Subject: Hand tensioner for steel strap

Hello,

We supply packing tools to tube mills, steel stockholders and timber yards. We need a hand tensioner that pulls steel strap tight round bundles, coils and crates. The packer threads a seal on the strap beforehand and crimps it afterwards with a separate sealer.

The strap runs from 19 x 0.5 mm to 32 x 0.9 mm, and closed seals stand at least 2 mm high. Many loads are round, down to 300 mm across, and the strap must stay tight when the tool comes off. A loose bundle can give up 300 mm of slack. The strap has to go in without threading its end, by a man in gloves. One hand should open the grip by 3 mm or more, with no more than 100 N.

A packer pushes with about 250 N, and that should put 3 kN into the 32 mm strap. He will also throw the handle against its stops that hard. We want at least 20 mm of strap per full stroke, and no more than 3 mm lost between strokes.

The tool is carried all day, so 4 kg is the limit. At rest it must fit a rack space 340 mm long, 120 mm wide and 170 mm high. It works outdoors, in rain, grit and mill scale, on up to 200 straps a shift. Whatever wears against the strap must be replaceable in our stores with hand tools and no press.

We expect to take 3,000 a year. The maker would be an ordinary hand-tool firm with turning, milling, grinding, sheet cutting, welding and assembly. Foundries, forges, moulders, gear cutters, spring makers, heat treaters and platers are within reach.

Please send us a proposal.

Regards,
Purchasing, packing tools

# The design

**What the strap and the packer ask for**

Positions are x back from the nose tip and z up from the load. The near side is where the strap enters.

1. **Nothing of the tool lies inside the loop.** A foot 3 mm thick under the strap of a 300 mm bundle adds about 0.8 mm to the loop. At 3 kN the 32 x 0.9 strap stretches only 3,000 / (28.8 x 205,000) = 0.5 mm per metre, so pulling the foot out would lose all the tension. The tool therefore grips only the free strap and pushes its nose against the seal.

2. **A toothed wheel drags the strap; no spindle winds it up.** Winding 300 mm of 0.9 strap on a 16 mm spindle grows the coil to about 24 mm and costs a third of the pull. The end would also need threading, and the coil unwinding. A feedwheel has no such limit.

**Getting 3 kN from 250 N**

3. **Gearing of 27:16.** The hand gives 250 N x 225 mm = 56 N m. Driving a 35 mm wheel directly, that is 3.2 kN at the rim, and about 2.2 kN at best after drag. With 27:16 the wheel gets 95 N m, or an estimated 80 N m after friction, which is 4.6 kN at the rim.

4. **The load below limits gear and wheel.** The gear hangs beside the frame, and its tips clear the load by 28.8 - 25.9 = 2.9 mm. Thirty teeth would leave 0.3 mm. A 30 mm wheel would pull harder, but it lowers the axle by 2.5 mm and leaves 0.4 mm. So the wheel stays at 35 mm and the gear at 27 teeth, module 1.75.

5. **Stroke.** The handle swings 142.5° from rest, which leaves room for six pinion teeth, or 135°. That moves 135 / 1.69 x π / 180 x 17.5 = 24 mm of strap.

**Gripping harder as the strap tightens**

6. **The wheel hangs in a swinging carrier.** Its axle lies 25.4 mm behind and 29.2 mm below the pivot, so strap pull swings it onto the strap. With 0.9 strap the wheel presses with (4.6 kN x 46 mm + 47 N m) / 26 mm = 9.9 kN. A spring alone would need that force at every opening. Here the main spring supplies 100 N for the first bite.

7. **The price is drag.** The strap slides over a smooth wear plug under the wheel. At a friction of 0.15 to 0.2, 1.5 to 2.0 kN is lost and 2.6 to 3.1 kN remains. The sure grip costs this much, so the shortfall from 3 kN stays open until the handle is longer.

8. **The carrier holds the shaft at both ends.** An overhung wheel would raise shaft bending from about 250 to 420 MPa and lift the teeth at the open edge. The carrier's bridge passes over the frame, and the strap slides in under its near plate.

9. **Teeth.** The feedwheel is O1 tool steel at 60 HRC, with rows of 74 pointed teeth. A gap screw in the bridge holds them 0.1 mm off the plug when no strap is in.

**Holding between strokes**

10. **Two holding pawls, half a pitch apart.** One pawl on 27 teeth could lose 4.1 mm of strap; two lose 2.0 mm. The sprung drive pawl sits in the handle's fork, with a thumb tab to free it.

**Opening with the same hand**

11. **The handle opens the jaw.** A separate release would need the second hand. Squeezing the handle 8.5° toward the loop grip presses a bell crank, which lifts the carrier 9.5° and the wheel 4.6 mm. Over the top of the loop, 165 mm from the pivot, the hand moves 24 mm, so 100 N x 4.6 / 24 = 19 N is needed, or about 27 N with friction.

**Nose and frame**

12. **Nose.** Its slot is 1.4 mm high and open on the near side, so 0.9 strap enters and a 2 mm seal cannot. It is a separate piece, screwed on, because it is harder (48 HRC) than the frame (33 HRC).

13. **Frame.** One casting carries anvil, pivot, loop grip and foot. The wall is 10 mm thick, and 15.6 mm behind the anvil. A horn on the far side stops the returning handle, with 250 N x 225 mm / 15 mm = 3.8 kN on it.

**Wear parts without a press**

14. The wheel shaft steps down toward the near side, from 20 to 16 to 12 mm. With the near ring and washer off, it draws out to the far side. The feedwheel then rolls back, drops 3 mm into a hollow in the anvil and comes out sideways. The plug is held by a set screw and pushes up from below.

**How the pieces are made at 3,000 a year**

- **Frame, carrier, handle:** investment cast 42CrMo4, toughened, bores ground, phosphated. Forgings would leave slots, pockets and the loop to be milled.
- **Nose:** investment cast with its tip shut, then slit by a saw, which is why the slot is open to one side.
- **Pawls:** investment cast, drilled and hardened.
- **Lift lever:** laser-cut from 4.76 mm plate and hardened; it is a flat outline.
- **Pinion, gear:** 16MnCr5, turned, hobbed and case-hardened.
- **Feedwheel:** turned, broached and hobbed in both hands, which leaves the pointed teeth.
- **Wear plug:** turned O1, hardened, face ground.
- **Shafts:** hardened and zinc plated, then ground, so that they run on bare steel.
- **Sleeve and thrust washer:** turned, in free-cutting steel and bronze.
- **Springs:** coiled from wire.
- **Bought:** screws, locknut, DIN 471 rings, dowels, spring pin and two composite bushes that need no grease. The near bush sees 8.1 kN / (16 x 15) = 34 MPa.

**Order of assembly**

1. Drop the wear plug into the frame and lock it; pin the lift lever in its slot.
2. Hook the main spring on the nose seat, wind it and park it behind its peg.
3. Press the bushes into the carrier; fit holding springs, pawls and pin.
4. Lower the carrier over the frame and slide it forward, so that the bridge lifts the spring off the peg. Fit gap screw and locknut.
5. Place sleeve and pinion. Fit pawl, spring and pin to the handle, and slide it on.
6. Push in the pivot shaft and cross-pin it.
7. Place gear and feedwheel, pass the wheel shaft in from the far side, and fit washer and rings.
8. Screw on the nose; set the gap, grease, and try with strap.

**Check against the brief**

| Target | Verdict |
|---|---|
| Strap to 32 x 0.9, side entry | Met: slot 1.4 mm, path open on the near side; grip on 19 x 0.5 not shown yet |
| Stays tight when the tool comes off, also on 300 mm rounds | Nothing inside the loop; to be tested |
| 300 mm of slack | Met, by 300 / 24 = 13 strokes, but the long tail has to be led past the loop grip |
| Opens 3 mm under 100 N | Met on slack strap: 4.6 mm at about 27 N; **missed** on tight strap: 370 N or more at 0.8 kN, and no opening at full tension |
| 3 kN from 250 N | **Missed** over most of the friction range: 2.6 to 3.1 kN, and perhaps nearer 2.5; to be tested |
| Stops take 250 N | Horn root estimated at 470 MPa against a yield of about 900, but it is struck every stroke: fatigue to be worked out, then tested. The lower stop takes 250 N x 225 mm / 95 mm = 0.6 kN |
| 20 mm a stroke | Met: 24 mm, and 20 mm if one click is missed |
| 3 mm lost | Met: 2.0 mm |
| 4 kg | Met: 3.2 kg |
| 340 x 120 x 170 mm | Met: 296 x 105 x 148 mm at rest |
| Rain and grit, 200 straps a shift | To be tested |
| Wear parts by hand tools | Met: ring pliers free the wheel, hex keys the plug and nose |

**Weak spots**

- A well-greased plug or about 300 N reaches 3 kN. The lever arm must grow to 270 mm: 2.5 x 270 / 225 = 3.0 kN, with nothing to spare. It just fits the rack, at 339 x 163 mm, but adds 20% to the horn's load and to an anvil root already estimated at 480 MPa.
- The frame springs open under load. On thin strap the gap screw lands early, at about half torque on 0.63 mm, and the sunk teeth must carry the rest. Whether they can on 0.5 mm must be worked out before release; if not, the anvil must be stiffer.
- The jaw opens slightly toward the near side, so the inner teeth bite deepest.
- At low tension an overlong downstroke can open the jaw; at 0.8 kN this takes an estimated 270 to 400 N. With the longer arm 225 to 335 N will do, so a normal push could let a bundle spring loose. The handle needs a catch that stops it at rest until the squeezing hand frees it, and that stands 250 N x 270 mm = 68 N m.
- At full tension a squeeze does not open it. The packer crimps, then tips the tool to break off the surplus. I see no cheap cure; is opening after the break enough for the buyer?
- A tail longer than about 190 mm behind the wheel has to be led past the loop grip. The frame needs a deflector that turns it away from the hand; the model has none yet.

**What is to be done next**

The model that follows has no catch, tail deflector or longer handle yet; all four steps hold up its release.

1. Design the catch and throw the handle against it; design the tail deflector.
2. Lengthen the handle, recheck rack length, horn and anvil root (these two for fatigue as well), and measure the pull.
3. Work out the grip on 0.5 mm strap, and stiffen the anvil if it falls short.
4. Get the buyer's answer on opening.

design.py (build123d, millimetres) builds the pieces and their assembly, and ends with product, the parts list, where each made piece names the folder of its shop programs. Its other words: bodies: what moves as one, the first standing still; joins: how the copies of a body hold; joints: a tree, each at 0 in the pose drawn; stops: copies that meet at the end of a range; couples: gears, screws, belts and cables; followers: pushed along until they touch; springs: their two ends; order: each copy with the way it comes from, and how far; show: about six seconds of the product at work; yearly: how many are made in a year; spec: the ratings, loads, sizes and flows of such a product. Part 1 of 2:

FILE: design.py
"""Feedwheel pusher tensioner for steel strap up to 32 x 0.9 mm. The nose points to -x; the strap goes in from -y."""
import math

from build123d import *


# Gears and shafts
MODULE, SHIFT, BACKLASH, GEAR_W = 1.75, 0.3, 0.05, 12
PINION_TEETH, PINION_PHASE = 16, 6
GEAR_TEETH, HUB_D = 27, 26
CENTRES, MESH_ANGLE = MODULE * ((PINION_TEETH + GEAR_TEETH) / 2 + 2 * SHIFT), -49
PIVOT_D, LOBE_R, PLAY, END_PLAY, CHAMFER, LEAD_IN = 14, 16, 0.05, 0.4, 0.5, 1.5
LOCK_PIN_D, LOCK_Y, LOCK_BOSS_D = 3, 43, 20  # a cross pin locks the pivot shaft in the carrier
DRIVER_W, DRIVER_DEPTH, DRIVER_TURN = 1.2, 1.2, -30
STUB_D, SHAFT_END, CENTRE_D, WASHER_D, WASHER_T = 12, 3, 3, 23, 2
SHAFT_D, JOURNAL_D, JOURNAL_PLAY, FLATS, DRIVE_PLAY = 20, 16, 0.04, 16.5, 0.1  # the wheel shaft steps down toward the near side
WHEEL_TEETH, WHEEL_MODULE, WHEEL_HELIX, WHEEL_FLANK, WHEEL_ROWS, TOOTH_DEPTH = 74, 0.4, 30, 25, 21, 1.2
WHEEL_D = WHEEL_MODULE * (WHEEL_TEETH / math.cos(math.radians(WHEEL_HELIX)) + 2)
WHEEL_W = WHEEL_ROWS * math.pi * WHEEL_MODULE / 2 / math.sin(math.radians(WHEEL_HELIX))
SLEEVE_D, SLEEVE_BORE, SLEEVE_L, SPRING_BOSS_D = 30, 25.4 * 9 / 16, 14.5, 26.5

# Bought bearings, rings and pins
BUSH_D, BUSH_L, BUSH_JOINT = 18, 15, 0.25  # wrapped composite bush 16 x 18 x 15
FAR_BUSH_D, FAR_BUSH_L, FLANGE_D, FLANGE_T = 23, 10, 30, 1.5  # flanged composite bush 20 x 23 x 11.5
NEAR_RING, FAR_RING = (11.5, 1, 3.3, 1.8, 1.7, 3.3), (19, 1.2, 4, 2.6, 2, 3.6)  # DIN 471 12 and 20: groove, thickness, lug, back, plier hole, gap
LEVER_PIN_D, HOLD_PIN_D, PAWL_PIN_D, PIN_PLAY, DOWEL_OVER = 5, 6, 8, 0.2, 0.008  # ISO 8734 dowels; m6 lies over the nominal size
SLIP, PRESS = 0.03, 0.005  # ground holes, over and under nominal: a dowel slips through the near cheek and is pressed into the far one

# Faces across the tool, near and far
NEAR_PLATE, WALL, LOOP, MID_WALL, FORK, FAR_WALL = (-43, -34), (-3, 7), (-12, 7), (7.4, 12.6), (13, 36), (36.4, 41)
BOSS_R, NEAR_BOSS, FAR_BOSS = 14.5, -48, 46.5
WHEEL_FACES = (NEAR_BOSS + BUSH_L + END_PLAY, WALL[0] - END_PLAY)
GEAR_Y, WHEEL_Y, LOOP_Y = sum(FORK) / 2, WHEEL_FACES[0] + WHEEL_W / 2, sum(LOOP) / 2
CHEEKS = (GEAR_Y - GEAR_W / 2 - END_PLAY, GEAR_Y + GEAR_W / 2 + END_PLAY)
SPRING_BOSS_END = NEAR_PLATE[1] + SLEEVE_L + 2 * END_PLAY
SHAFT_STEPS = (NEAR_BOSS - WASHER_T - SHAFT_END, NEAR_BOSS + END_PLAY, WHEEL_FACES[0], FAR_BOSS + FLANGE_T + SHAFT_END + CHAMFER)
RINGS, GROOVE_PLAY, FLATS_END = (NEAR_BOSS - WASHER_T - 0.2, FAR_BOSS + FLANGE_T + 0.2), 0.1, FAR_WALL[0] + END_PLAY

# Frame and nose
EDGE_R, CORNER_R = 1.2, 0.6
ANVIL_X, ANVIL_FRONT, ANVIL_TOP, JAW_Y, BAR_UNDER, GRIP_TOP, LOOP_X = 66.5, 9, 10.7, -45, 5, 56.5, 114
ROOT_R, GUSSET_R, OPENING_R = 3, 18, 11
PASSAGE_X, PASSAGE_DROP = (105, 116.5), 3  # the feedwheel's way out dips under the floor of the lever slot
LOOP_CENTRE, LOOP_R, LOOP_T, FOOT_HALF = (213, -20.5), 80.5, 5.5, 30.5
SEAT_X, SEAT_Z, SEAT_LEAN, TONGUE_TOP = 38.5, 35, 10, 17.5
NOSE_FAR, NOSE_NEAR, JAW_GAP, SLOT_Z, SLOT_H, BED_ANGLE = 9, -38, 0.7, 5.7, 1.4, 2.5
GUIDE_Y, SAW_D, MOUTH = -4, 125, 10  # the strap's inner edge runs along the back of the throat
NOSE_SCREWS, SCREW_DOWN, SCREW_GRIP, COUNTERBORE_D, CLEAR_D, SCREW_D = (-6.5, -23), 5, 6, 9.525, 5.5, 5
PLUG_X, PLUG_D, PLUG_HEAD_D, PLUG_FACE_D, PLUG_BEVEL, PLUG_SEAT, PLUG_FOOT, WHEEL_GAP = 87, 18, 27, 24, 0.8, 9.2, 0.5, 0.1
PLUG_SCREW_D, PLUG_SCREW_L, PLUG_SCREW_Z, PLUG_SCREW_Y, PLUG_SCREW_SINK = 6, 12, 5, -42, 10
LEVER_T, LEVER_HUB_R, LEVER_SLOT, SLOT_END = 4.76, 5.3, (-8.3, -3), 163
LEVER_Y = sum(LEVER_SLOT) / 2

# Carrier, handle and pawls
BRIDGE_SLOPE, BRIDGE_OUT, BRIDGE_T, BRIDGE_FRONT, GAP_SCREW_ARM, GAP_SCREW_L = 28, 27, 9, 20.5, 26, 20
HANDLE_POSE, SQUEEZE, SWING, LEVER_SWING, LIFT = 20, 8.5, 142.5, 28.5, 9.5
HORN_ARMS, HORN_RADII, HORN_HEEL, HORN_END = (12, 18), (5, 1.2), (-16.7, -22.5, 2.5), 17.3  # the handle's front stop, on the frame
HORN_ROOT_R, HORN_SWEEP, HORN_SWEEP_R, HORN_GAP = 2.5, 5.5, 8, 1.2
FORK_END, FORK_UNDER, BLEND_R, PAWL_RIB = 44, -7.5, 4, 2.8
HOLD_W, HOLD_HUB_R, HOLD_TIP_R, HOLD_TIP, HOLD_RIDES = 6, 5.5, 23.3, 193.6, (-1.1, -10.9)
HOLD_YS = (GEAR_Y - HOLD_W / 2 - 0.1, GEAR_Y + HOLD_W / 2 + 0.1)  # two holding pawls side by side
PAWL_TIP_R, PAWL_TIP, PAWL_HEEL, PAWL_ARM, PAWL_LIFT, HOLD_HEEL, HOLD_ARM = 13.8, -4.7, 7, 7.5, 18, 0.5, 9.5
PAWL_SPRING, HOLD_SPRING = (6, 0.6, 18), (4, 0.4, 7)  # outside diameter, wire, fitted length
WIRE_D, COIL_R, COIL_PITCH, COIL_TURNS, COIL_START, LEG_BEND_R = 3, 15.5, 3.5, 3.3, -12, 4
PEG_D, PEG_L, PEG_ARM, PEG_GAP = 4, 3.5, 7.5, 0.3  # the wound spring rests on this peg until the carrier is on

# Rows of the handle's grip: along, near, far, underside, top, top edge radius, lower edge radius
GRIP = [(46, 13, 36, -7.5, 16, 1.2, 1.2), (55, 3, 36, -7.5, 15.5, 2.5, 1.2), (64, -8, 34, -7.5, 15, 4, 1.2), (73, -11.5, 24, -7, 14.5, 6, 1.2),
        (82, -11.5, 14, -6.5, 14, 7, 1.2), (92, -11.5, 11.5, -6.8, 13, 7, 1.2), (106, -11.5, 11, -7.2, 11.2, 7, 1.2), (124, -11.5, 11, -8, 8.8, 7, 1.2),
        (144, -11.5, 10.5, -8.8, 6.5, 7, 1.2), (164, -11.5, 10.5, -9.4, 4.3, 7, 1.2), (182, -11.5, 10.5, -9.8, 2.3, 6.5, 1.2), (194, -11.5, 10.5, -9.8, 1.3, 6, 1.5),
        (203, -13, 12, -5, 2, 3.5, 2), (212, -15.5, 14.5, -3.5, 5.5, 3.5, 2), (222, -16.5, 15.5, -2, 8.3, 3.5, 2), (232, -16.5, 15.5, -0.5, 9, 3.5, 2),
        (242, -16, 15, -0.5, 7.5, 3.5, 2), (249, -15, 14, -2, 5.3, 3.5, 2), (253, -12, 11, -1.5, 3, 2, 1.8)]


def polar(r, angle, about=(0, 0)):
    return Vector(about) + Vector(r, 0).rotate(Axis.Z, angle)


# Axes, as (x, z): those of the carrier and the handle are taken from the pivot
PIVOT, LEVER_PIN = Vector(58, 58), Vector(124.5, 51)
AXLE, PAWL_PIN, HOLD_PIN = polar(CENTRES, MESH_ANGLE), Vector(24, 8), Vector(-7.5, -24)
PLUG_TOP = PIVOT.Y + AXLE.Y - WHEEL_D / 2 - WHEEL_GAP
GEAR_PHASE = MESH_ANGLE + 180 + (180 - (PINION_PHASE - MESH_ANGLE) * PINION_TEETH) / GEAR_TEETH
GUSSET = (ANVIL_X - GUSSET_R, WALL[0] + 0.5 - GUSSET_R)
SEAT = Plane(origin=(SEAT_X, 0, SEAT_Z), x_dir=(0, 1, 0), z_dir=(-1, 0, 0)).rotated((0, -SEAT_LEAN, 0))
SCREW_SEATS = [SEAT.location * Pos(y, SCREW_DOWN) for y in NOSE_SCREWS]
LOCK = Pos(0, LOCK_Y, 0) * Rot(0, -DRIVER_TURN, 0)
GAP_SCREW = Rot(0, BRIDGE_SLOPE, 0) * Pos(GAP_SCREW_ARM, 0, 0)
FLANK, SOLE = Plane((0, NOSE_NEAR, TONGUE_TOP), z_dir=(0, 3, -1)), Plane((0, 0, 3.8), z_dir=(1, 0, 20))
ANVIL_BEVEL, BED = Plane((ANVIL_X, JAW_Y, ANVIL_FRONT), z_dir=(1, 4, -30)), Pos(0, 0, SLOT_Z) * Rot(0, -BED_ANGLE, 0)
PAWL_SEAT = Pos(PAWL_PIN.X + PAWL_HEEL + PAWL_SPRING[2], GEAR_Y, PAWL_PIN.Y - PAWL_ARM) * Rot(0, -90, 0)
HOLD_SEAT = Pos(HOLD_PIN.X + HOLD_HEEL - HOLD_SPRING[2], 0, HOLD_PIN.Y - HOLD_ARM) * Rot(0, 90, 0)
ON, UNDER = (Align.CENTER, Align.CENTER, Align.MIN), (Align.CENTER, Align.CENTER, Align.MAX)


def across(at, y, turn=0):
    """A place on the axis (x, z), with its own z toward the near side."""
    return Pos(at.X, y, at.Y) * Rot(90, 0, 0) * Rot(0, 0, turn)


def seat_x(z):
    return SEAT_X + (SEAT_Z - z) * math.tan(math.radians(SEAT_LEAN))


def outline(*circles):
    """The face that a belt encloses, run anticlockwise round circles (x, y, radius): a negative radius is hollow, none a corner."""
    circles = [(Vector(c[0], c[1]), c[2] if len(c) > 2 else 0) for c in circles]
    spans = []
    for (a, ra), (b, rb) in zip(circles, circles[1:] + circles[:1]):
        out = (b - a).normalized().rotate(Axis.Z, math.degrees(math.asin((ra - rb) / (b - a).length)) - 90)
        spans.append(Edge.make_line(a + out * ra, b + out * rb))
    arcs = [Edge.make_tangent_arc(s @ 1, s % 1, t @ 0) for s, t in zip(spans, spans[1:] + spans[:1]) if (s @ 1 - t @ 0).length > 1e-6]
    return Face(Wire(spans + arcs))


def slab(profile, near, far, edge=0):
    """A side profile between two faces across the tool, with rounded edges."""
    with BuildPart() as piece:
        with BuildSketch(Plane.XZ.offset(-far)):
            add(profile)
        extrude(amount=far - near)
        if edge:
            fillet(piece.edges().filter_by(Plane.XZ), edge)
    return piece.part


def disc(at, d, near, far, edge=0):
    return slab(Face(Wire.make_circle(d / 2, Plane(at))), near, far, edge)


def rim(shape):
    """The edges round the faces that look up."""
    edges = shape.faces().filter_by(lambda face: face.normal_at().Z > 0.35).edges()
    return edges.filter_by(lambda e: edges.count(e) == 1)


def horn():
    """Its round corners, from the pivot: the handle's near cheek comes down on its top at the end of the return stroke."""
    top = [Vector(arm, LOBE_R + r).rotate(Axis.Z, HANDLE_POSE + SWING) for arm, r in zip(HORN_ARMS, HORN_RADII)]
    return [HORN_HEEL, *[(at.X, at.Y, r) for at, r in zip(top, HORN_RADII)]]


def rooted(profile, near, far, r):
    """A slab on a thin foot, with a fillet round its root at the near face."""
    with BuildPart() as post:
        add(slab(offset(profile, r + 0.1, mode=Mode.PRIVATE), near - 2, near))
        add(slab(profile, near - 1, far))
        fillet(post.edges(Select.NEW), r)
    return post.part


def frame_casting():
    px, pz, _ = PIVOT
    axle, lifted = PIVOT + AXLE, PIVOT + AXLE.rotate(Axis.Z, LIFT)
    hollow = polar(41, -BRIDGE_SLOPE, polar(LOBE_R + 5, 90 - BRIDGE_SLOPE, PIVOT))
    heel = [(106, 0), (144, BAR_UNDER - 20, -20)]
    with BuildPart() as frame:
        # Wall and loop grip; the slope behind the lug bears the gap screw
        side = outline((seat_x(0), 0), *heel, (285.3, BAR_UNDER + 3, 3), (*LOOP_CENTRE, LOOP_R), (165, GRIP_TOP + 150, -150), (LOOP_X + 3, GRIP_TOP - 2, 2),
                       (LOOP_X - 2, 54.5, -2), (hollow.X, hollow.Y, -5), (px, pz, LOBE_R), (SEAT_X, 45), (SEAT_X, SEAT_Z))
        window = outline((116, ANVIL_TOP + 6, 6), (271.2, ANVIL_TOP + 6, 6), (*LOOP_CENTRE, LOOP_R - LOOP_T), (120, 27.5, 10))
        add(slab(side - window, *LOOP, EDGE_R))
        add(slab(outline((30, -1), (120, -1), (120, 30), (LOOP_X, 30), (LOOP_X, 80), (30, 80)), LOOP[0], WALL[0]), mode=Mode.SUBTRACT)
        add(slab(outline((70, 3, 3), (105, 4, 4), (105, 46, 4), (83, 45, 5), (77, 26, 10)), WALL[1] - 4, MID_WALL[1], EDGE_R))  # the wall is thicker behind the anvil
        add(disc(PIVOT, SPRING_BOSS_D, SPRING_BOSS_END, 0))  # boss inside the main spring
        fillet(frame.edges(Select.NEW), EDGE_R)
        add(disc(PIVOT + Vector(COIL_R + (WIRE_D + PEG_D) / 2 + PEG_GAP, PEG_ARM).rotate(Axis.Z, COIL_START), PEG_D, WALL[0] - PEG_L, 0, CORNER_R))
        # The horn's root is flush with the front of the wall; past its fillet it sweeps forward to a longer arm
        stop = Pos(PIVOT) * outline(*horn())
        add(rooted(stop, WALL[1], HORN_END, HORN_ROOT_R) & slab(side, 0, HORN_END))
        plan = outline((px, 0), (px, HORN_END), (SEAT_X - HORN_SWEEP, HORN_END), (SEAT_X + 1 - HORN_SWEEP_R, WALL[1], -HORN_SWEEP_R), (SEAT_X + 1, 0))
        add(slab(stop, 0, HORN_END) & extrude(plan, pz, mode=Mode.PRIVATE))
        # Nose seat, with a leaning end
        with BuildPart() as seat:
            add(slab(outline((SEAT_X, SEAT_Z), (seat_x(21), 21), (44.5, TONGUE_TOP + 2.9, 2.5), (55.5, TONGUE_TOP + 1.4, 1), (SEAT_X + 1.5, 41.5, 1.5)), NOSE_NEAR, 0))
            split(bisect_by=FLANK)
            fillet(seat.faces().sort_by(Axis.Y)[0].edges(), CORNER_R)
        # Anvil: it blends into the wall, and rises from the front and from the open side to just under the plug's face
        with BuildPart() as anvil:
            add(slab(outline((GUSSET[0], 0), *heel, (146, BAR_UNDER), (146, ANVIL_TOP), (112, ANVIL_TOP), (112, 16), (GUSSET[0], 16)), JAW_Y, 0))
            room = outline((30, 6), (ANVIL_X - 1, ANVIL_FRONT + 8, 8), (ANVIL_X + 7.5, ANVIL_TOP - 8, -8), (150, ANVIL_TOP), (150, 30), (30, 30))
            add(slab(room, JAW_Y - 2 * ROOT_R, WALL[0], ROOT_R), mode=Mode.SUBTRACT)
            add(slab(window, JAW_Y, 0), mode=Mode.SUBTRACT)
            extrude(outline((ANVIL_X, JAW_Y), (102, -32, 6), (144, -32.5, -20), (146, LOOP[0]), (146, 0), (GUSSET[0], 0), (GUSSET[0] - 1, GUSSET[1] + GUSSET_R), (*GUSSET, -GUSSET_R)),
                    20, mode=Mode.INTERSECT)
            fillet([e for e in rim(anvil) if e.center().X > ANVIL_X + 1 and e.center().Y < LOOP[0] - 0.1], EDGE_R)
            split(bisect_by=ANVIL_BEVEL)
        # Arched rear foot
        with BuildPart(mode=Mode.PRIVATE) as foot:
            with BuildSketch(Plane.YZ.offset(230)):
                add(outline((0, BAR_UNDER), (8, BAR_UNDER - 30, -30), (FOOT_HALF - 5, 0), (FOOT_HALF + 1, 0), (FOOT_HALF + 1, 4.5), (7, ANVIL_TOP - 40, 40), (0, ANVIL_TOP)))
                mirror(about=Plane.YZ)
            extrude(amount=70)
            with BuildSketch():
                add(outline((240, 0), (286, 0), (281, FOOT_HALF - 5, 5), (273, FOOT_HALF - 5, 5), (247, 28, -19), (240, 9)))
                mirror(about=Plane.XZ)
            extrude(amount=ANVIL_TOP, mode=Mode.INTERSECT)
            fillet([e for e in rim(foot) if e.center().X > 241], 2.5)
        add(foot.part.moved(Pos(0, LOOP_Y)))
        add(lever_slot(), mode=Mode.SUBTRACT)
        add(slab(outline((axle.X, axle.Y, OPENING_R), (lifted.X, lifted.Y, OPENING_R)), WALL[0], MID_WALL[1]), mode=Mode.SUBTRACT)  # the wheel shaft swings in it
        # With its shaft drawn, the feedwheel rolls back into a hollow in the anvil's tail, under the lever, and comes out sideways
        for d, far in (WHEEL_D, WHEEL_Y + WHEEL_W / 2 + 2 * END_PLAY), (HUB_D + EDGE_R, WALL[0]):
            add(slab(outline((PASSAGE_X[0], axle.Y, d / 2 + 0.4), (PASSAGE_X[1], axle.Y - PASSAGE_DROP, d / 2 + 0.4)), JAW_Y, far, EDGE_R), mode=Mode.SUBTRACT)
    return frame.part


def lever_slot(top=60):
    """The floor rises at the front, and stops the lever from tipping back."""
    return slab(outline((LOOP_X - 2, 47.3), (122, 45), (128, 45), (SLOT_END, 49.5), (SLOT_END, top), (LOOP_X - 2, top)), *LEVER_SLOT, CORNER_R)


def make_frame():
    with BuildPart() as frame:
        add(frame_casting())
        with Locations(across(PIVOT, 0)):
            Hole(PIVOT_D / 2)
        with Locations(across(LEVER_PIN, 0)):
            Hole((LEVER_PIN_D - PRESS) / 2)
        add(disc(LEVER_PIN, LEVER_PIN_D + SLIP, LOOP[0], LEVER_Y), mode=Mode.SUBTRACT)
        with Locations((PLUG_X, WHEEL_Y, PLUG_TOP)):  # seat of the wear plug
            CounterBoreHole(PLUG_D / 2, PLUG_HEAD_D / 2 + 0.25, PLUG_TOP - PLUG_SEAT, PLUG_TOP)
        with Locations(across(Vector(PLUG_X, PLUG_SCREW_Z), PLUG_SCREW_Y)):
            CounterSinkHole(PLUG_SCREW_D / 2, PLUG_SCREW_SINK / 2, WHEEL_Y - PLUG_SCREW_Y, 90)
        with Locations(SCREW_SEATS):
            Hole(SCREW_D / 2, 15)
    return frame.part


def bed(x, above=0):
    """A point on the strap's bed, or above it."""
    return x, SLOT_Z + above + x * math.tan(math.radians(BED_ANGLE))


def nose_casting():
    with BuildPart() as nose:
        # Body and upper jaw, with a tongue under the frame's seat
        add(slab(outline((0, 0), (seat_x(0), 0), (SEAT_X, SEAT_Z), (35, SEAT_Z - 1, 1), (18, 30, -13), (22, -13, 30), (2.5, 9, 2.5)), NOSE_NEAR, NOSE_FAR))
        split(bisect_by=Plane((0, NOSE_FAR, 0), z_dir=(WALL[1] - NOSE_FAR, -SEAT_X, 0)))
        split(bisect_by=FLANK)
        split(bisect_by=Plane((0, NOSE_NEAR + 3, 0), z_dir=(1, 9, 0)))
        fillet(rim(nose).filter_by(Axis.Y, reverse=True), 0.8)
        add(slab(outline((40, 12), (62, 12), (61, TONGUE_TOP - 1, 1), (40, TONGUE_TOP)), NOSE_NEAR, GUIDE_Y - 1))
        # Lower jaw, bevelled where the strap comes in
        jaw = slab(outline((0, 0), (ANVIL_X, 0), bed(ANVIL_X), bed(0)), JAW_Y, 0)
        jaw = jaw.chamfer(1, 6, [jaw.edges().group_by(Axis.Y)[0].sort_by(Axis.Z)[-1]], jaw.faces().sort_by(Axis.Y)[0])
        add(jaw & extrude(outline((0, JAW_Y), (ANVIL_X - JAW_GAP, JAW_Y), (*GUSSET, GUSSET_R - JAW_GAP - 0.2), (0, WALL[0] - END_PLAY)), 10, mode=Mode.PRIVATE))
        split(bisect_by=SOLE)
        # The throat opens toward the wheel; behind its mouth it starts with a step
        add(slab(outline(bed(MOUTH), bed(ANVIL_X), (ANVIL_X, 14.5), (24, -7.5, 20), bed(MOUTH, 3.5)), JAW_Y - 2, GUIDE_Y, CORNER_R), mode=Mode.SUBTRACT)
        # The upper jaw is bevelled over the open side of the mouth
        flare = [(JAW_Y, 3, 5.5), (NOSE_NEAR + 10, SLOT_H, SLOT_H)]
        loft([Plane.XZ.offset(-y) * outline(bed(-1), bed(MOUTH + 1), bed(MOUTH + 1, back), bed(-1, tip)) for y, tip, back in flare], mode=Mode.SUBTRACT)
    return nose.part


def make_nose():
    with BuildPart() as nose:
        add(nose_casting())
        with Locations(BED * Pos(0, -SAW_D / 2)):
            Cylinder(SAW_D / 2, SLOT_H, align=ON, mode=Mode.SUBTRACT)  # takes 32 x 0.9 strap
        with Locations([s * Pos(0, 0, SCREW_GRIP + 10) for s in SCREW_SEATS]):
            CounterBoreHole(CLEAR_D / 2, COUNTERBORE_D / 2, 10, 20)
    return nose.part


def under_slope(z, r):
    """The circle at height z that touches the bridge's sloping back."""
    slope = math.radians(BRIDGE_SLOPE)
    return (BRIDGE_OUT - r - z * math.cos(slope)) / math.sin(slope), z, r

def horn_notch():
    """Room in the carrier for the frame's horn."""
    heel, back, _ = [(x, z, r + HORN_GAP) for x, z, r in horn()]
    room = outline((-30, *heel[1:]), heel, back, (-30, 0, 1))
    return rooted(room, MID_WALL[0], CHEEKS[0], HORN_ROOT_R - 1) - disc(Vector(), 2 * LOBE_R, 0, FORK[1])

def carrier_casting():
    ax, az, _ = AXLE
    crest, tail = under_slope(LOBE_R - 10, 10), under_slope(0, 3)
    front, waist = [(-24.5, -12, -10), (-8, -27, 11), (-2, -44, 9)], (60.5, -24, -20)
    with BuildPart() as carrier:
        plate = outline((0, 0, LOBE_R), (4, -24, -7), (ax, az, BOSS_R), waist, tail, crest)
        add(slab(plate, *NEAR_PLATE, EDGE_R))
        with BuildPart() as boss:
            add(disc(AXLE, 2 * BOSS_R - 1, NEAR_BOSS, NEAR_PLATE[0] + 2, EDGE_R))
            add(disc(AXLE, 2 * BOSS_R + 4.5, NEAR_PLATE[0], NEAR_PLATE[0] + 2))
            fillet(boss.edges().filter_by_position(Axis.Y, NEAR_PLATE[0], NEAR_PLATE[0]).sort_by(SortBy.LENGTH)[0], 2.5)
            add(slab(plate, NEAR_BOSS, 0), mode=Mode.INTERSECT)
        add(disc(AXLE, HUB_D, NEAR_PLATE[1], NEAR_BOSS + BUSH_L))  # keeps the feedwheel's teeth off the plate
        add(slab(outline((BRIDGE_FRONT + 1, 9.7, 1), (44, 2, 5), tail, crest, (BRIDGE_FRONT + 3, LOBE_R - 3, 3)), NEAR_PLATE[0] + 2, MID_WALL[0] + 2))
        add(slab(outline((0, 0, LOBE_R), *front, tail, crest), *MID_WALL, EDGE_R))
        add(slab(outline((0, 0, LOBE_R), *front, (ax - 3, az - 5, 22)), *FAR_WALL, EDGE_R))
        add(disc(AXLE, FLANGE_D + 3, FAR_WALL[0] + 2, FAR_BOSS, EDGE_R))
        add(disc(Vector(), LOCK_BOSS_D, FAR_WALL[0] + 2, FAR_BOSS, EDGE_R))
        # Front wall: its pockets seat the holding springs, and its thick foot ties the far wall to the rest
        add(slab(outline((-14.2, -15.3, 1), *front[1:], (2, -52.1), (2, -46), (-2.5, -41.5, 1.5), (-6.5, -36, -2.5), (-4, -26, -9.9), (-12.8, -16.3, 1)), MID_WALL[1] - 2, FAR_WALL[0] + 2))
        lug = outline((HOLD_PIN.X, HOLD_PIN.Y, HOLD_HUB_R), (-14.5, HOLD_PIN.Y + HOLD_HUB_R), (-14.5, HOLD_PIN.Y - HOLD_HUB_R))
        add([slab(lug, MID_WALL[1] - 1, CHEEKS[0]), slab(lug, CHEEKS[1], FAR_WALL[0] + 1)])  # they bear the pin close to the holding pawls
        add(horn_notch(), mode=Mode.SUBTRACT)
        add(slab(outline((-1, -60), (60, -60), (60, -4), (28, -19, 15), (19, -33, 20)), WALL[1], FORK[0]), mode=Mode.SUBTRACT)  # room for the frame's thick part
        with Locations([HOLD_SEAT * Pos(0, y) for y in HOLD_YS]):
            Cylinder(HOLD_SPRING[0] / 2 + 0.3, 6, align=ON, mode=Mode.SUBTRACT)
    return carrier.part


def make_carrier():
    with BuildPart() as carrier:
        add(carrier_casting())
        with Locations(across(Vector(), NEAR_PLATE[0])):
            CounterSinkHole(PIVOT_D / 2, PIVOT_D / 2 + CHAMFER, counter_sink_angle=90)
        with Locations(LOCK):
            Cylinder(LOCK_PIN_D / 2, LOCK_BOSS_D + 2, mode=Mode.SUBTRACT)
        add([disc(HOLD_PIN, HOLD_PIN_D + SLIP, MID_WALL[0], CHEEKS[0]), disc(HOLD_PIN, HOLD_PIN_D - PRESS, CHEEKS[1], FAR_WALL[1])], mode=Mode.SUBTRACT)
        for d, lead, seat in (BUSH_D, CHAMFER, across(AXLE, NEAR_BOSS)), (FAR_BUSH_D, FLANGE_T, across(AXLE, FAR_BOSS) * Rot(180, 0, 0)):
            with Locations(seat):
                CounterSinkHole(d / 2, d / 2 + lead, 20, 90)
        with Locations(GAP_SCREW * Pos(0, 0, BRIDGE_OUT)):
            Hole(SCREW_D / 2, BRIDGE_T + 2)
    return carrier.part


def grip_section(x, near, far, under, top, r, low):
    return Plane.YZ.offset(x) * outline((near + low, under + low, low), (far - low, under + low, low), (far - r, top - r, r), (near + r, top - r, r))


def under_lip():
    return slab(outline((40, -20), (80, -20), (80, -8), (76.5, -1.2, -6), (58, 1, 10), (40, 13)), -20, FORK[0], BLEND_R)


def fork_slot():
    with BuildPart() as slot:
        add(slab(outline((-40, -20), (FORK_END, -20), (FORK_END, 20), (-40, 20)), *CHEEKS, CORNER_R))
        # A rib on each cheek stops the pawl's heel when the tab is pressed
        stop = PAWL_PIN.X + Vector(PAWL_HEEL - 1, -PAWL_ARM - 2).rotate(Axis.Z, PAWL_LIFT).X + 1
        rib = outline((stop + 1, -2, 1), (FORK_END + 1, -4), (FORK_END + 1, 6), (stop + 1, 3, 1))
        add([slab(rib, y - PAWL_RIB, y + PAWL_RIB) for y in CHEEKS], mode=Mode.SUBTRACT)
        with Locations(PAWL_SEAT):
            Cylinder(PAWL_SPRING[0] / 2 + 0.3, 10, align=ON)  # seats the pawl spring
    return slot.part


def handle_casting():
    neck = GRIP[0][0]
    with BuildPart() as handle:
        add(slab(outline((0, 0, LOBE_R), (30, FORK_UNDER - 30, -30), (neck, FORK_UNDER), (neck, LOBE_R)), *FORK))
        fillet([e for e in handle.edges().filter_by(Plane.XZ) if e.center().X < neck - 1], EDGE_R)
        loft([grip_section(*row) for row in GRIP])
        add(under_lip(), mode=Mode.SUBTRACT)
        add(slab(outline((111, -15), (188, -15), (183, -5.5, 4), (115, 2.5, 4)), -8, 7, 3.5), mode=Mode.SUBTRACT)  # hollow underneath
        add(slab(outline((53, -15), (68, -15), (64, 7, 4), (57, 7, 4)), 15, 27, 3), mode=Mode.SUBTRACT)
        add(slab(outline((80, -15), (108, -15), (104, 4, 3), (84, 6, 3)), -1, 7, 2.5), mode=Mode.SUBTRACT)
        # The boss presses the lift lever, and stops on the frame
        toe, heel = (Vector(x, GRIP_TOP - PIVOT.Y).rotate(Axis.Z, SQUEEZE - HANDLE_POSE) for x in (85.5, 105))
        add(slab(outline((80, -4), (toe.X, toe.Y), (heel.X, heel.Y), (108, -4)), -10, -1, 0.8))
        add(fork_slot(), mode=Mode.SUBTRACT)
    return handle.part


def make_handle():
    with BuildPart() as handle:
        add(handle_casting())
        add(disc(Vector(), PIVOT_D, *FORK), mode=Mode.SUBTRACT)
        add([disc(PAWL_PIN, PAWL_PIN_D + SLIP, FORK[0], GEAR_Y), disc(PAWL_PIN, PAWL_PIN_D - PRESS, GEAR_Y, FORK[1])], mode=Mode.SUBTRACT)
    return handle.part


def beak(centre, r, angle, hand, ride=0):
    """A pawl's point in a tooth gap of the wheel at centre: the end of its ramp, its tip, the end of its face."""
    tip = polar(r, angle, centre)
    return [tuple(p.rotate(Axis.Z, ride)) for p in (polar(5.5, angle - hand * 57, tip), tip, polar(3.3, angle + hand * 24, tip))]


def pawl_casting(profile, width, heel, arm, spring, edge=0):
    with BuildPart() as pawl:
        extrude(profile, width / 2, both=True)
        if edge:
            fillet(pawl.edges().filter_by(Plane.XY), edge)
        with Locations(Plane.YZ * Pos(-arm, 0, heel)):
            Cylinder(spring[0] / 2 - spring[1] - 0.3, 4)  # spigot for the spring
    return pawl.part


def drive_pawl_casting():
    ramp, tip, face = beak(-PAWL_PIN, PAWL_TIP_R, PAWL_TIP, -1)
    profile = outline(ramp, tip, face, (PAWL_HEEL - 1, -PAWL_ARM - 2, 1), (0, 0, PAWL_HEEL), (8, 15, -8.2), (-2, 22, 2), (-5.3, 22, 2), (0, 0, PAWL_HEEL))
    return pawl_casting(profile, GEAR_W, PAWL_HEEL, PAWL_ARM, PAWL_SPRING, CORNER_R)


def hold_pawl_casting(stagger):
    """The short pawl (1) stands half a pitch from the long one (0), and rides on a tooth while that one holds."""
    point = beak(AXLE - HOLD_PIN, HOLD_TIP_R, HOLD_TIP - stagger * 180 / GEAR_TEETH, 1, HOLD_RIDES[stagger])
    profile = outline(*reversed(point), (0, 0, HOLD_HUB_R), (HOLD_HEEL - 2, -7.4, -2), (HOLD_HEEL + 1, -11.5, 1))
    return pawl_casting(profile, HOLD_W, HOLD_HEEL, HOLD_ARM, HOLD_SPRING)


def pivoted(blank, pin):
    with BuildPart() as piece:
        add(blank)
        Hole((pin + PIN_PLAY) / 2)
    return piece.part


def make_drive_pawl():
    return pivoted(drive_pawl_casting(), PAWL_PIN_D)


def make_long_pawl():
    return pivoted(hold_pawl_casting(0), HOLD_PIN_D)


def make_short_pawl():
    return pivoted(hold_pawl_casting(1), HOLD_PIN_D)


def lever_outline():
    hub = (0, 0, LEVER_HUB_R)
    return outline(hub, (24.5, 16, 3), (1, 15.5, -10), hub, (-12, 23.8, -20), (-18, 1, 3))  # hub and front arm


def make_lift_lever():
    return pivoted(extrude(lever_outline(), LEVER_T), LEVER_PIN_D)


def gear_outline(teeth):
    pitch, flank = MODULE * teeth / 2, math.radians(20)
    base, root, tip = pitch * math.cos(flank), pitch + MODULE * (SHIFT - 1.25), pitch + MODULE * (SHIFT + 1)
    half = (MODULE * (math.pi / 2 + 2 * SHIFT * math.tan(flank)) - BACKLASH) / (2 * pitch) + math.tan(flank) - flank
    start = max(base, root + 0.7)
    side = [(r, math.degrees(half - math.tan(a := math.acos(base / r)) + a)) for r in (start, (start + tip) / 2, tip)]
    edges = []
    for turn in [k * 360 / teeth for k in range(teeth)]:
        rise, fall, on = ([polar(r, t + way * a) for r, a in side] for t, way in ((turn, -1), (turn, 1), (turn + 360 / teeth, -1)))
        edges += [Edge.make_three_point_arc(*rise), Edge.make_line(rise[2], fall[2]), Edge.make_three_point_arc(*fall), Edge.make_three_point_arc(fall[0], polar(root, turn + 180 / teeth), on[0])]
    return Face(Wire(edges))


def drive_bore():
    with BuildSketch() as bore:
        Circle((SHAFT_D + DRIVE_PLAY) / 2)
        Rectangle(2 * SHAFT_D, FLATS + DRIVE_PLAY, mode=Mode.INTERSECT)
    return bore.sketch


def make_pinion():
    with BuildPart() as pinion:
        extrude(gear_outline(PINION_TEETH), GEAR_W / 2, both=True)
        Hole(PIVOT_D / 2)
    return pinion.part


def make_gear():
    with BuildPart() as gear:
        extrude(gear_outline(GEAR_TEETH), GEAR_W / 2, both=True)
        Cylinder(HUB_D / 2, FORK[1] - FORK[0])
        extrude(drive_bore(), GEAR_W, both=True, mode=Mode.SUBTRACT)
    return gear.part


def make_feedwheel():
    # Right- and left-handed cuts leave rows of pointed, four-sided teeth; the cuts' flat floors are drawn as vees
    def node(i, row):
        return polar(WHEEL_D / 2 - (i + row) % 2 * TOOTH_DEPTH, (i + 1) * 180 / WHEEL_TEETH, (0, 0, WHEEL_W * (row / WHEEL_ROWS - 0.5)))

    nodes = [(i, row) for row in range(WHEEL_ROWS) for i in range(2 * WHEEL_TEETH)]
    cuts = [[node(i + (i + row + 1) % 2, row), node(i + (i + row) % 2, row + 1), node(i + (i + row + up) % 2, row + up)] for i, row in nodes for up in (0, 1)]
    ends = [[node(i, row) for i in range(2 * WHEEL_TEETH)] for row in (0, WHEEL_ROWS)]
    with BuildPart() as wheel:
        add(Solid(Shell([Face(Wire.make_polygon(corners)) for corners in cuts + ends])))
        with Locations((0, 0, -WHEEL_W / 2)):
            Cylinder(HUB_D / 2, WHEEL_FACES[1] - WHEEL_FACES[0] - WHEEL_W, align=UNDER)  # keeps the teeth off the frame
        extrude(drive_bore(), WHEEL_W, both=True, mode=Mode.SUBTRACT)
    return wheel.part


def shaft_profile():
    """Diameter and place of each corner: the stub for the ring, the near journal, the cone that lifts gear and feedwheel onto the body."""
    (stub, journal, body), (near, step, cone, far) = [d - JOURNAL_PLAY for d in (STUB_D, JOURNAL_D, SHAFT_D)], SHAFT_STEPS
    return [(stub - 2 * CHAMFER, near), (stub, near + CHAMFER), (stub, step), (journal - 4 * CHAMFER, step), (journal, step + 2 * CHAMFER),
            (journal, cone), (body, cone + (body - journal) / 2), (body, far - CHAMFER), (body - 2 * CHAMFER, far)]


def shaft_grooves():
    """Diameter, start and width."""
    return [(NEAR_RING[0], RINGS[0] - NEAR_RING[1] - GROOVE_PLAY, NEAR_RING[1] + GROOVE_PLAY), (FAR_RING[0], RINGS[1], FAR_RING[1] + GROOVE_PLAY)]


def make_wheel_shaft():
    with BuildPart() as shaft:
        with BuildSketch(Plane.XZ):
            add(outline((0, SHAFT_STEPS[0]), *[(d / 2, z) for d, z in shaft_profile()], (0, SHAFT_STEPS[-1])))
        revolve(axis=Axis.Z)
        for d, start, width in shaft_grooves():
            with BuildSketch(Plane.XY.offset(start)):
                Circle(SHAFT_D)
                Circle(d / 2, mode=Mode.SUBTRACT)
            extrude(amount=width, mode=Mode.SUBTRACT)
        with Locations([(0, side * (FLATS + SHAFT_D) / 2, FLATS_END) for side in (1, -1)]):
            Box(SHAFT_D, SHAFT_D, FLATS_END - SHAFT_STEPS[0], align=UNDER, mode=Mode.SUBTRACT)  # the flats drive gear and feedwheel
        with Locations(Pos(0, 0, SHAFT_STEPS[0]), Pos(0, 0, SHAFT_STEPS[-1]) * Rot(180, 0, 0)):
            Cone(CENTRE_D / 2, 0, CENTRE_D / 2, align=ON, mode=Mode.SUBTRACT)
    return shaft.part


def make_pivot_shaft():
    with BuildPart() as shaft:
        Cylinder(PIVOT_D / 2 - PLAY / 2, FAR_BOSS - NEAR_PLATE[0], align=UNDER)
        chamfer(shaft.edges().sort_by(Axis.Z)[-1], CHAMFER)
        chamfer(shaft.edges().sort_by(Axis.Z)[0], LEAD_IN)
        Cone(0, CENTRE_D / 2, CENTRE_D / 2, align=UNDER, mode=Mode.SUBTRACT)
        Box(PIVOT_D, DRIVER_W, DRIVER_DEPTH, align=UNDER, mode=Mode.SUBTRACT)  # a screwdriver lines the cross hole up
        with Locations(Pos(0, 0, NEAR_PLATE[0] - LOCK_Y) * Rot(90, 0, 0)):
            Hole(LOCK_PIN_D / 2)
    return shaft.part


def make_thrust_washer():
    with BuildPart() as washer:
        Cylinder(WASHER_D / 2, WASHER_T, align=ON)
        chamfer(washer.edges().sort_by(Axis.Z)[-1], CHAMFER)
        Hole(STUB_D / 2 + DRIVE_PLAY)
    return washer.part


def make_sleeve():
    with BuildPart() as sleeve:
        Cylinder(SLEEVE_D / 2, SLEEVE_L, align=ON)
        chamfer(sleeve.edges().sort_by(Axis.Z)[-1], LEAD_IN)
        Hole(SLEEVE_BORE / 2)
    return sleeve.part


def make_wear_plug():
    rim_h = PLUG_TOP - PLUG_SEAT - PLUG_BEVEL
    with BuildPart() as plug:
        Cylinder(PLUG_HEAD_D / 2, rim_h, align=ON)
        with Locations((0, 0, rim_h)):
            Cone(PLUG_HEAD_D / 2, PLUG_FACE_D / 2, PLUG_BEVEL, align=ON)  # the bevel starts below the anvil's top, and leads the strap up
        Cylinder(PLUG_D / 2 - PLAY, PLUG_SEAT - PLUG_FOOT, align=UNDER)  # shank
        chamfer(plug.edges().sort_by(Axis.Z)[0], CHAMFER)
    return plug.part


def main_spring_path():
    """The leg on the bridge, the coil round the boss, and the hook on the nose seat."""
    coil = across(Vector(), WALL[0] - WIRE_D / 2 - 0.3, COIL_START) * Edge.make_helix(COIL_PITCH, COIL_PITCH * COIL_TURNS, COIL_R, lefthand=True)
    rise, reach = (Vector(way.X, 0, way.Z).normalized() for way in (-(coil % 0), coil % 1))
    top, front = LOBE_R + WIRE_D / 2, SEAT_X - PIVOT.X - WIRE_D / 2
    leg = FilletPolyline((25, -22, top), (25, -8, top), coil @ 0 + rise * ((top - (coil @ 0).Z) / rise.Z), coil @ 0, radius=LEG_BEND_R)
    hook = FilletPolyline(coil @ 1, coil @ 1 + reach * 6.5, (front, -11, -6), (front, -11, -21.5), radius=LEG_BEND_R)
    return leg, coil, hook


def make_main_spring():
    leg, coil, hook = main_spring_path()
    with BuildPart() as spring:
        with BuildSketch(Plane(leg @ 0, z_dir=leg % 0)):
            Circle(WIRE_D / 2)
        sweep(path=Wire([*leg.edges(), *(coil.trim(k / 33, (k + 1) / 33) for k in range(33)), *hook.edges()]))
    return spring.part


def coil_spring(d, wire, length):
    with BuildPart() as spring:
        Cylinder(d / 2, length, align=ON)
        Hole(d / 2 - wire)
    return spring.part


def make_pawl_spring():
    return coil_spring(*PAWL_SPRING)


def make_holding_spring():
    return coil_spring(*HOLD_SPRING)


def make_spring_pin(d, length):
    """ISO 8752, along z about its middle."""
    with BuildPart() as pin:
        Cylinder(d / 2, length)
        chamfer(pin.edges().filter_by(GeomType.CIRCLE), d / 10)
        Hole(0.3 * d)
        Box(d / 8, d, length, align=(Align.CENTER, Align.MAX, Align.CENTER), mode=Mode.SUBTRACT)
    return pin.part


def make_dowel(d, length):
    """ISO 8734, along z about its middle."""
    with BuildPart() as pin:
        Cylinder((d + DOWEL_OVER) / 2, length)
        chamfer(pin.edges().filter_by(GeomType.CIRCLE), d / 20)
    return pin.part


def make_bush():
    """Steel strip lined with bronze and PTFE, rolled."""
    with BuildPart() as bush:
        Cylinder(BUSH_D / 2, BUSH_L, align=ON)
        chamfer(bush.edges().filter_by(GeomType.CIRCLE), 0.6, 0.22, reference=bush.faces().filter_by(GeomType.CYLINDER)[0])
        Hole(JOURNAL_D / 2)
        chamfer(bush.edges().filter_by(GeomType.CIRCLE).group_by(SortBy.RADIUS)[0], 0.2)
        with Locations((0, -BUSH_D / 2, 0)):
            Box(BUSH_JOINT, BUSH_D, 3 * BUSH_L, mode=Mode.SUBTRACT)
    return bush.part


def make_far_bush():
    with BuildPart() as bush:
        Cylinder(FAR_BUSH_D / 2, FAR_BUSH_L, align=UNDER)
        chamfer(bush.edges().sort_by(Axis.Z)[0], 0.6, 0.22, reference=bush.faces().filter_by(GeomType.CYLINDER)[0])
        Cylinder(FLANGE_D / 2, FLANGE_T, align=ON)
        Hole(SHAFT_D / 2)
        fillet(bush.edges().filter_by(GeomType.CIRCLE).group_by(Axis.Z)[-1].sort_by(SortBy.RADIUS)[0], 0.9 * FLANGE_T)
        with Locations((0, -FLANGE_D / 2, 0)):
            Box(BUSH_JOINT, FLANGE_D, 3 * FAR_BUSH_L, mode=Mode.SUBTRACT)
    return bush.part


def make_circlip(groove, thickness, lug, back, hole, gap):
    inner, wide = groove / 2, 2 * hole  # it sits on the groove's floor
    aside = (gap + wide) / 2  # from the middle to a plier hole
    with BuildPart() as ring:
        with BuildSketch() as flat:
            with Locations((0, 0.2 * back)):
                Circle(inner + 0.8 * back)  # off centre: the ring thins towards its lugs
            with Locations((-aside, -0.6 * inner), (aside, -0.6 * inner)):
                Rectangle(wide, inner + lug, align=(Align.CENTER, Align.MAX))
            Circle(inner + lug, mode=Mode.INTERSECT)
            Circle(inner, mode=Mode.SUBTRACT)
            Rectangle(gap, inner + 2 * lug, align=(Align.CENTER, Align.MAX), mode=Mode.SUBTRACT)
            fillet(flat.vertices(), 0.15 * back)
            down = math.sqrt((inner + lug - hole) ** 2 - aside**2)
            with Locations((-aside, -down), (aside, -down)):
                Circle(hole / 2, mode=Mode.SUBTRACT)  # for the pliers
        extrude(amount=thickness)
    return ring.part


def socket_screw(d, length, key, head=0):
    """ISO 4762 with a head, ISO 4026 without."""
    with BuildPart() as screw:
        Cylinder(d / 2, length, align=UNDER)
        chamfer(screw.edges().sort_by(Axis.Z)[0], 0.6)
        if head:
            Cylinder(head / 2, d, align=ON)
            fillet(screw.edges().sort_by(Axis.Z)[-1], 0.5)
        with BuildSketch(screw.faces().sort_by(Axis.Z)[-1]):
            RegularPolygon(key / 2, 6, major_radius=False)
        extrude(amount=-0.55 * d, mode=Mode.SUBTRACT)
    return screw.part


def make_locknut():
    with BuildPart() as nut:
        Cylinder(4.7, 4.7, align=ON)
        chamfer(nut.edges().filter_by(GeomType.CIRCLE), 0.6)
        with BuildSketch():
            RegularPolygon(4, 6, major_radius=False)
        extrude(amount=4.7, mode=Mode.INTERSECT)
        Hole(SCREW_D / 2)
    return nut.part

CARRIER = Pos(PIVOT.X, 0, PIVOT.Y)
HANDLE = CARRIER * Rot(0, -HANDLE_POSE, 0)

if __name__ == "__main__":
    holding_spring, nose_screw = make_holding_spring(), socket_screw(SCREW_D, 12, 4, 8.5)
    assembly = Compound(children=[
        Location() * make_frame(),  # Frame-1
        Location() * make_nose(),  # Nose-1
        *[seat * Pos(0, 0, SCREW_GRIP) * nose_screw for seat in SCREW_SEATS],  # Nose screw
        Pos(PLUG_X, WHEEL_Y, PLUG_SEAT) * make_wear_plug(),  # Wear plug-1
        across(Vector(PLUG_X, PLUG_SCREW_Z), WHEEL_Y - PLUG_D / 2 + PLAY - PLUG_SCREW_L) * socket_screw(PLUG_SCREW_D, PLUG_SCREW_L, 3),  # Plug screw-1
        across(LEVER_PIN, LEVER_Y + LEVER_T / 2) * make_lift_lever(),  # Lift lever-1
        across(LEVER_PIN, LOOP_Y) * make_dowel(LEVER_PIN_D, 18),  # Lever pin-1
        CARRIER * make_carrier(),  # Carrier-1
        CARRIER * make_main_spring(),  # Main spring-1
        across(PIVOT, NEAR_PLATE[1] + END_PLAY + SLEEVE_L) * make_sleeve(),  # Sleeve-1
        across(PIVOT, NEAR_PLATE[0], DRIVER_TURN) * make_pivot_shaft(),  # Pivot shaft-1
        CARRIER * LOCK * make_spring_pin(LOCK_PIN_D, LOCK_BOSS_D),  # Lock pin-1
        CARRIER * GAP_SCREW * Pos(0, 0, LOBE_R + GAP_SCREW_L) * socket_screw(SCREW_D, GAP_SCREW_L, 2.5),  # Gap screw-1
        CARRIER * GAP_SCREW * Pos(0, 0, BRIDGE_OUT) * make_locknut(),  # Locknut-1
        across(PIVOT + AXLE, NEAR_BOSS + BUSH_L) * make_bush(),  # Bush-1
        across(PIVOT + AXLE, FAR_BOSS) * Rot(180, 0, 0) * make_far_bush(),  # Far bush-1
        across(PIVOT + AXLE, 0, GEAR_PHASE) * Rot(180, 0, 0) * make_wheel_shaft(),  # Wheel shaft-1
        across(PIVOT + AXLE, NEAR_BOSS) * make_thrust_washer(),  # Thrust washer-1
        across(PIVOT + AXLE, RINGS[0], 180) * make_circlip(*NEAR_RING),  # Circlip-1
        across(PIVOT + AXLE, RINGS[1] + FAR_RING[1], 180) * make_circlip(*FAR_RING),  # Far circlip-1
        across(PIVOT + AXLE, WHEEL_Y, GEAR_PHASE) * make_feedwheel(),  # Feedwheel-1
        across(PIVOT + AXLE, GEAR_Y, GEAR_PHASE) * make_gear(),  # Gear-1
        across(PIVOT, GEAR_Y, PINION_PHASE) * make_pinion(),  # Pinion-1
        across(PIVOT + HOLD_PIN, HOLD_YS[0]) * make_long_pawl(),  # Long pawl-1
        across(PIVOT + HOLD_PIN, HOLD_YS[1]) * make_short_pawl(),  # Short pawl-1
        across(PIVOT + HOLD_PIN, GEAR_Y) * make_dowel(HOLD_PIN_D, 32),  # Holding pin-1
        *[CARRIER * HOLD_SEAT * Pos(0, y) * holding_spring for y in HOLD_YS],  # Holding spring
        HANDLE * make_handle(),  # Handle-1
        HANDLE * across(PAWL_PIN, GEAR_Y) * make_drive_pawl(),  # Drive pawl-1
        HANDLE * across(PAWL_PIN, GEAR_Y) * make_dowel(PAWL_PIN_D, 22),  # Pawl pin-1
        HANDLE * PAWL_SEAT * make_pawl_spring(),  # Pawl spring-1
    ])


def point(place):
    return list(place.position)


def hinge(name, on, at, **more):
    return {"name": name, "type": "hinge", "on": on, "moves": name, "at": point(at), "axis": [0, 1, 0], **more}


def spring(copy, seat, length, on, to):
    return {"copy": copy, "from": [on, point(seat)], "to": [to, point(seat * Pos(0, 0, length))]}


def put(way, travel, *copies):
    return {"put": list(copies), "from": list(way), "travel": travel}


STEEL, CASE = "alloy steel 42CrMo4", "case-hardening steel 16MnCr5"
BLACK, GREY, BROWN = "blackened steel", "#48484b phosphated steel", "#8a6248 tempered steel"
MADE = {"Frame": (STEEL, GREY), "Nose": (STEEL, GREY), "Carrier": (STEEL, GREY), "Handle": (STEEL, "#666262 phosphated steel"), "Lift lever": (STEEL, BLACK),
        "Drive pawl": (STEEL, BLACK), "Long pawl": (STEEL, BLACK), "Short pawl": (STEEL, BLACK), "Pinion": (CASE, BLACK), "Gear": (CASE, BLACK),
        "Feedwheel": ("tool steel O1", BROWN), "Wear plug": ("tool steel O1", BROWN), "Pivot shaft": (STEEL, "zinc steel"), "Wheel shaft": (STEEL, "zinc steel"),
        "Thrust washer": ("phosphor bronze", "#dba272 bronze"), "Sleeve": ("free-cutting steel 11SMnPb30", BLACK),
        "Main spring": ("spring steel", BLACK), "Pawl spring": ("spring steel", BLACK), "Holding spring": ("spring steel", BLACK)}
BOUGHT = {"Nose screw": "ISO4762 M5x12", "Plug screw": "ISO4026 M6x12", "Gap screw": "ISO4026 M5x20", "Locknut": "ISO4032 M5",
          "Circlip": "shaft circlip DIN 471 12 x 1, groove 11.5 x 1.1", "Far circlip": "shaft circlip DIN 471 20 x 1.2, groove 19 x 1.3", "Lock pin": "slotted spring pin ISO 8752 3 x 20"}
DOWELS = {"Lever pin": "5 m6 x 18", "Holding pin": "6 m6 x 32", "Pawl pin": "8 m6 x 22"}
BUSHES = {"Bush": "wrapped composite bush 16 x 18 x 15", "Far bush": "flanged composite bush 20 x 23 x 11.5, flange 30"}
UP, REAR, NEAR, FAR, ALONG_HANDLE = (0, 0, 1), (1, 0, 0), (0, -1, 0), (0, 1, 0), HANDLE.x_axis.direction
STROKE = 5 * 360 / PINION_TEETH
product = {
    "name": "Steel strap tensioner",
    "yearly": 3000,
    "pieces": {**{name: {"folder": name.lower().replace(" ", "_"), "material": material, "finish": finish} for name, (material, finish) in MADE.items()},
               **{name: {"bought": sold, "material": "steel", "finish": "zinc steel" if name == "Locknut" else BLACK} for name, sold in BOUGHT.items()},
               **{name: {"bought": f"hardened dowel pin {size}, steel, ISO 8734", "material": "hardened steel, 60 HRC", "finish": BLACK} for name, size in DOWELS.items()},
               **{name: {"bought": sold, "material": "mild steel strip with sintered bronze and PTFE lining", "finish": "tin-plated steel"} for name, sold in BUSHES.items()}},
    "bodies": {"frame": ["Frame-1"],
               "carrier": ["Carrier-1", "Pivot shaft-1", "Lock pin-1", "Bush-1", "Far bush-1", "Holding pin-1", "Gap screw-1", "Locknut-1", "Holding spring-1", "Holding spring-2"],
               "handle": ["Handle-1", "Pawl pin-1", "Pawl spring-1"], "lever": ["Lift lever-1"], "pinion": ["Pinion-1"],
               "wheel": ["Wheel shaft-1", "Feedwheel-1", "Gear-1", "Thrust washer-1", "Circlip-1", "Far circlip-1"],
               "drive pawl": ["Drive pawl-1"], "long pawl": ["Long pawl-1"], "short pawl": ["Short pawl-1"]},
    "joins": [["Bush-1", "Carrier-1", "press"], ["Far bush-1", "Carrier-1", "press"], ["Holding pin-1", "Carrier-1", "press"],
              ["Pawl pin-1", "Handle-1", "press"], ["Lever pin-1", "Frame-1", "press"], ["Lock pin-1", "Carrier-1", "press"], ["Lock pin-1", "Pivot shaft-1", "press"],
              ["Circlip-1", "Wheel shaft-1", "snap"], ["Far circlip-1", "Wheel shaft-1", "snap"]],
    # The handle turns on the pivot shaft, which is pinned in the carrier and runs in the frame
    "joints": [hinge("handle", "frame", across(PIVOT, GEAR_Y), range=[-SWING, SQUEEZE], holds_by="hand"),
               # The main spring returns the lever through the carrier; upside down, it tips back to the floor of its slot
               hinge("lever", "frame", across(LEVER_PIN, LEVER_Y), range=[0, LEVER_SWING]),
               # Prised up by hand, the carrier goes 1.5 degrees further, until the wheel shaft meets the end of its opening
               hinge("carrier", "frame", across(PIVOT, 0), range=[-LIFT, 0]),
               hinge("pinion", "carrier", across(PIVOT, GEAR_Y)),
               hinge("wheel", "carrier", across(PIVOT + AXLE, WHEEL_Y)),
               hinge("drive pawl", "handle", HANDLE * across(PAWL_PIN, GEAR_Y), range=[-PAWL_LIFT, 2]),
               # The holding pawls' ranges are those of ratcheting
               hinge("long pawl", "carrier", across(PIVOT + HOLD_PIN, HOLD_YS[0]), range=[-2, 11]),
               hinge("short pawl", "carrier", across(PIVOT + HOLD_PIN, HOLD_YS[1]), range=[-10, 4.5])],
    "stops": [{"joint": "handle", "at": SQUEEZE, "between": ["Handle-1", "Frame-1"]}, {"joint": "handle", "at": -SWING, "between": ["Handle-1", "Frame-1"]},
              {"joint": "drive pawl", "at": -PAWL_LIFT, "between": ["Drive pawl-1", "Handle-1"]},
              {"joint": "carrier", "at": 0, "between": ["Gap screw-1", "Frame-1"]}],
    "couples": [{"follows": "wheel", "drive": "pinion", "ratio": -PINION_TEETH / GEAR_TEETH, "between": ["Gear-1", "Pinion-1"]}],
    "followers": [{"joint": "lever", "between": ["Lift lever-1", "Handle-1"], "toward": -1}, {"joint": "carrier", "between": ["Carrier-1", "Lift lever-1"], "toward": 1},
                  {"joint": "drive pawl", "between": ["Drive pawl-1", "Pinion-1"], "toward": 1},
                  {"joint": "long pawl", "between": ["Long pawl-1", "Gear-1"], "toward": -1}, {"joint": "short pawl", "between": ["Short pawl-1", "Gear-1"], "toward": -1}],
    "springs": [{"copy": "Main spring-1", "from": ["carrier", point(CARRIER * Pos(main_spring_path()[0] @ 0))], "to": ["frame", point(CARRIER * Pos(main_spring_path()[2] @ 1))]},
                spring("Pawl spring-1", HANDLE * PAWL_SEAT, PAWL_SPRING[2], "handle", "drive pawl"),
                spring("Holding spring-1", CARRIER * HOLD_SEAT * Pos(0, HOLD_YS[0]), HOLD_SPRING[2], "carrier", "long pawl"),
                spring("Holding spring-2", CARRIER * HOLD_SEAT * Pos(0, HOLD_YS[1]), HOLD_SPRING[2], "carrier", "short pawl")],
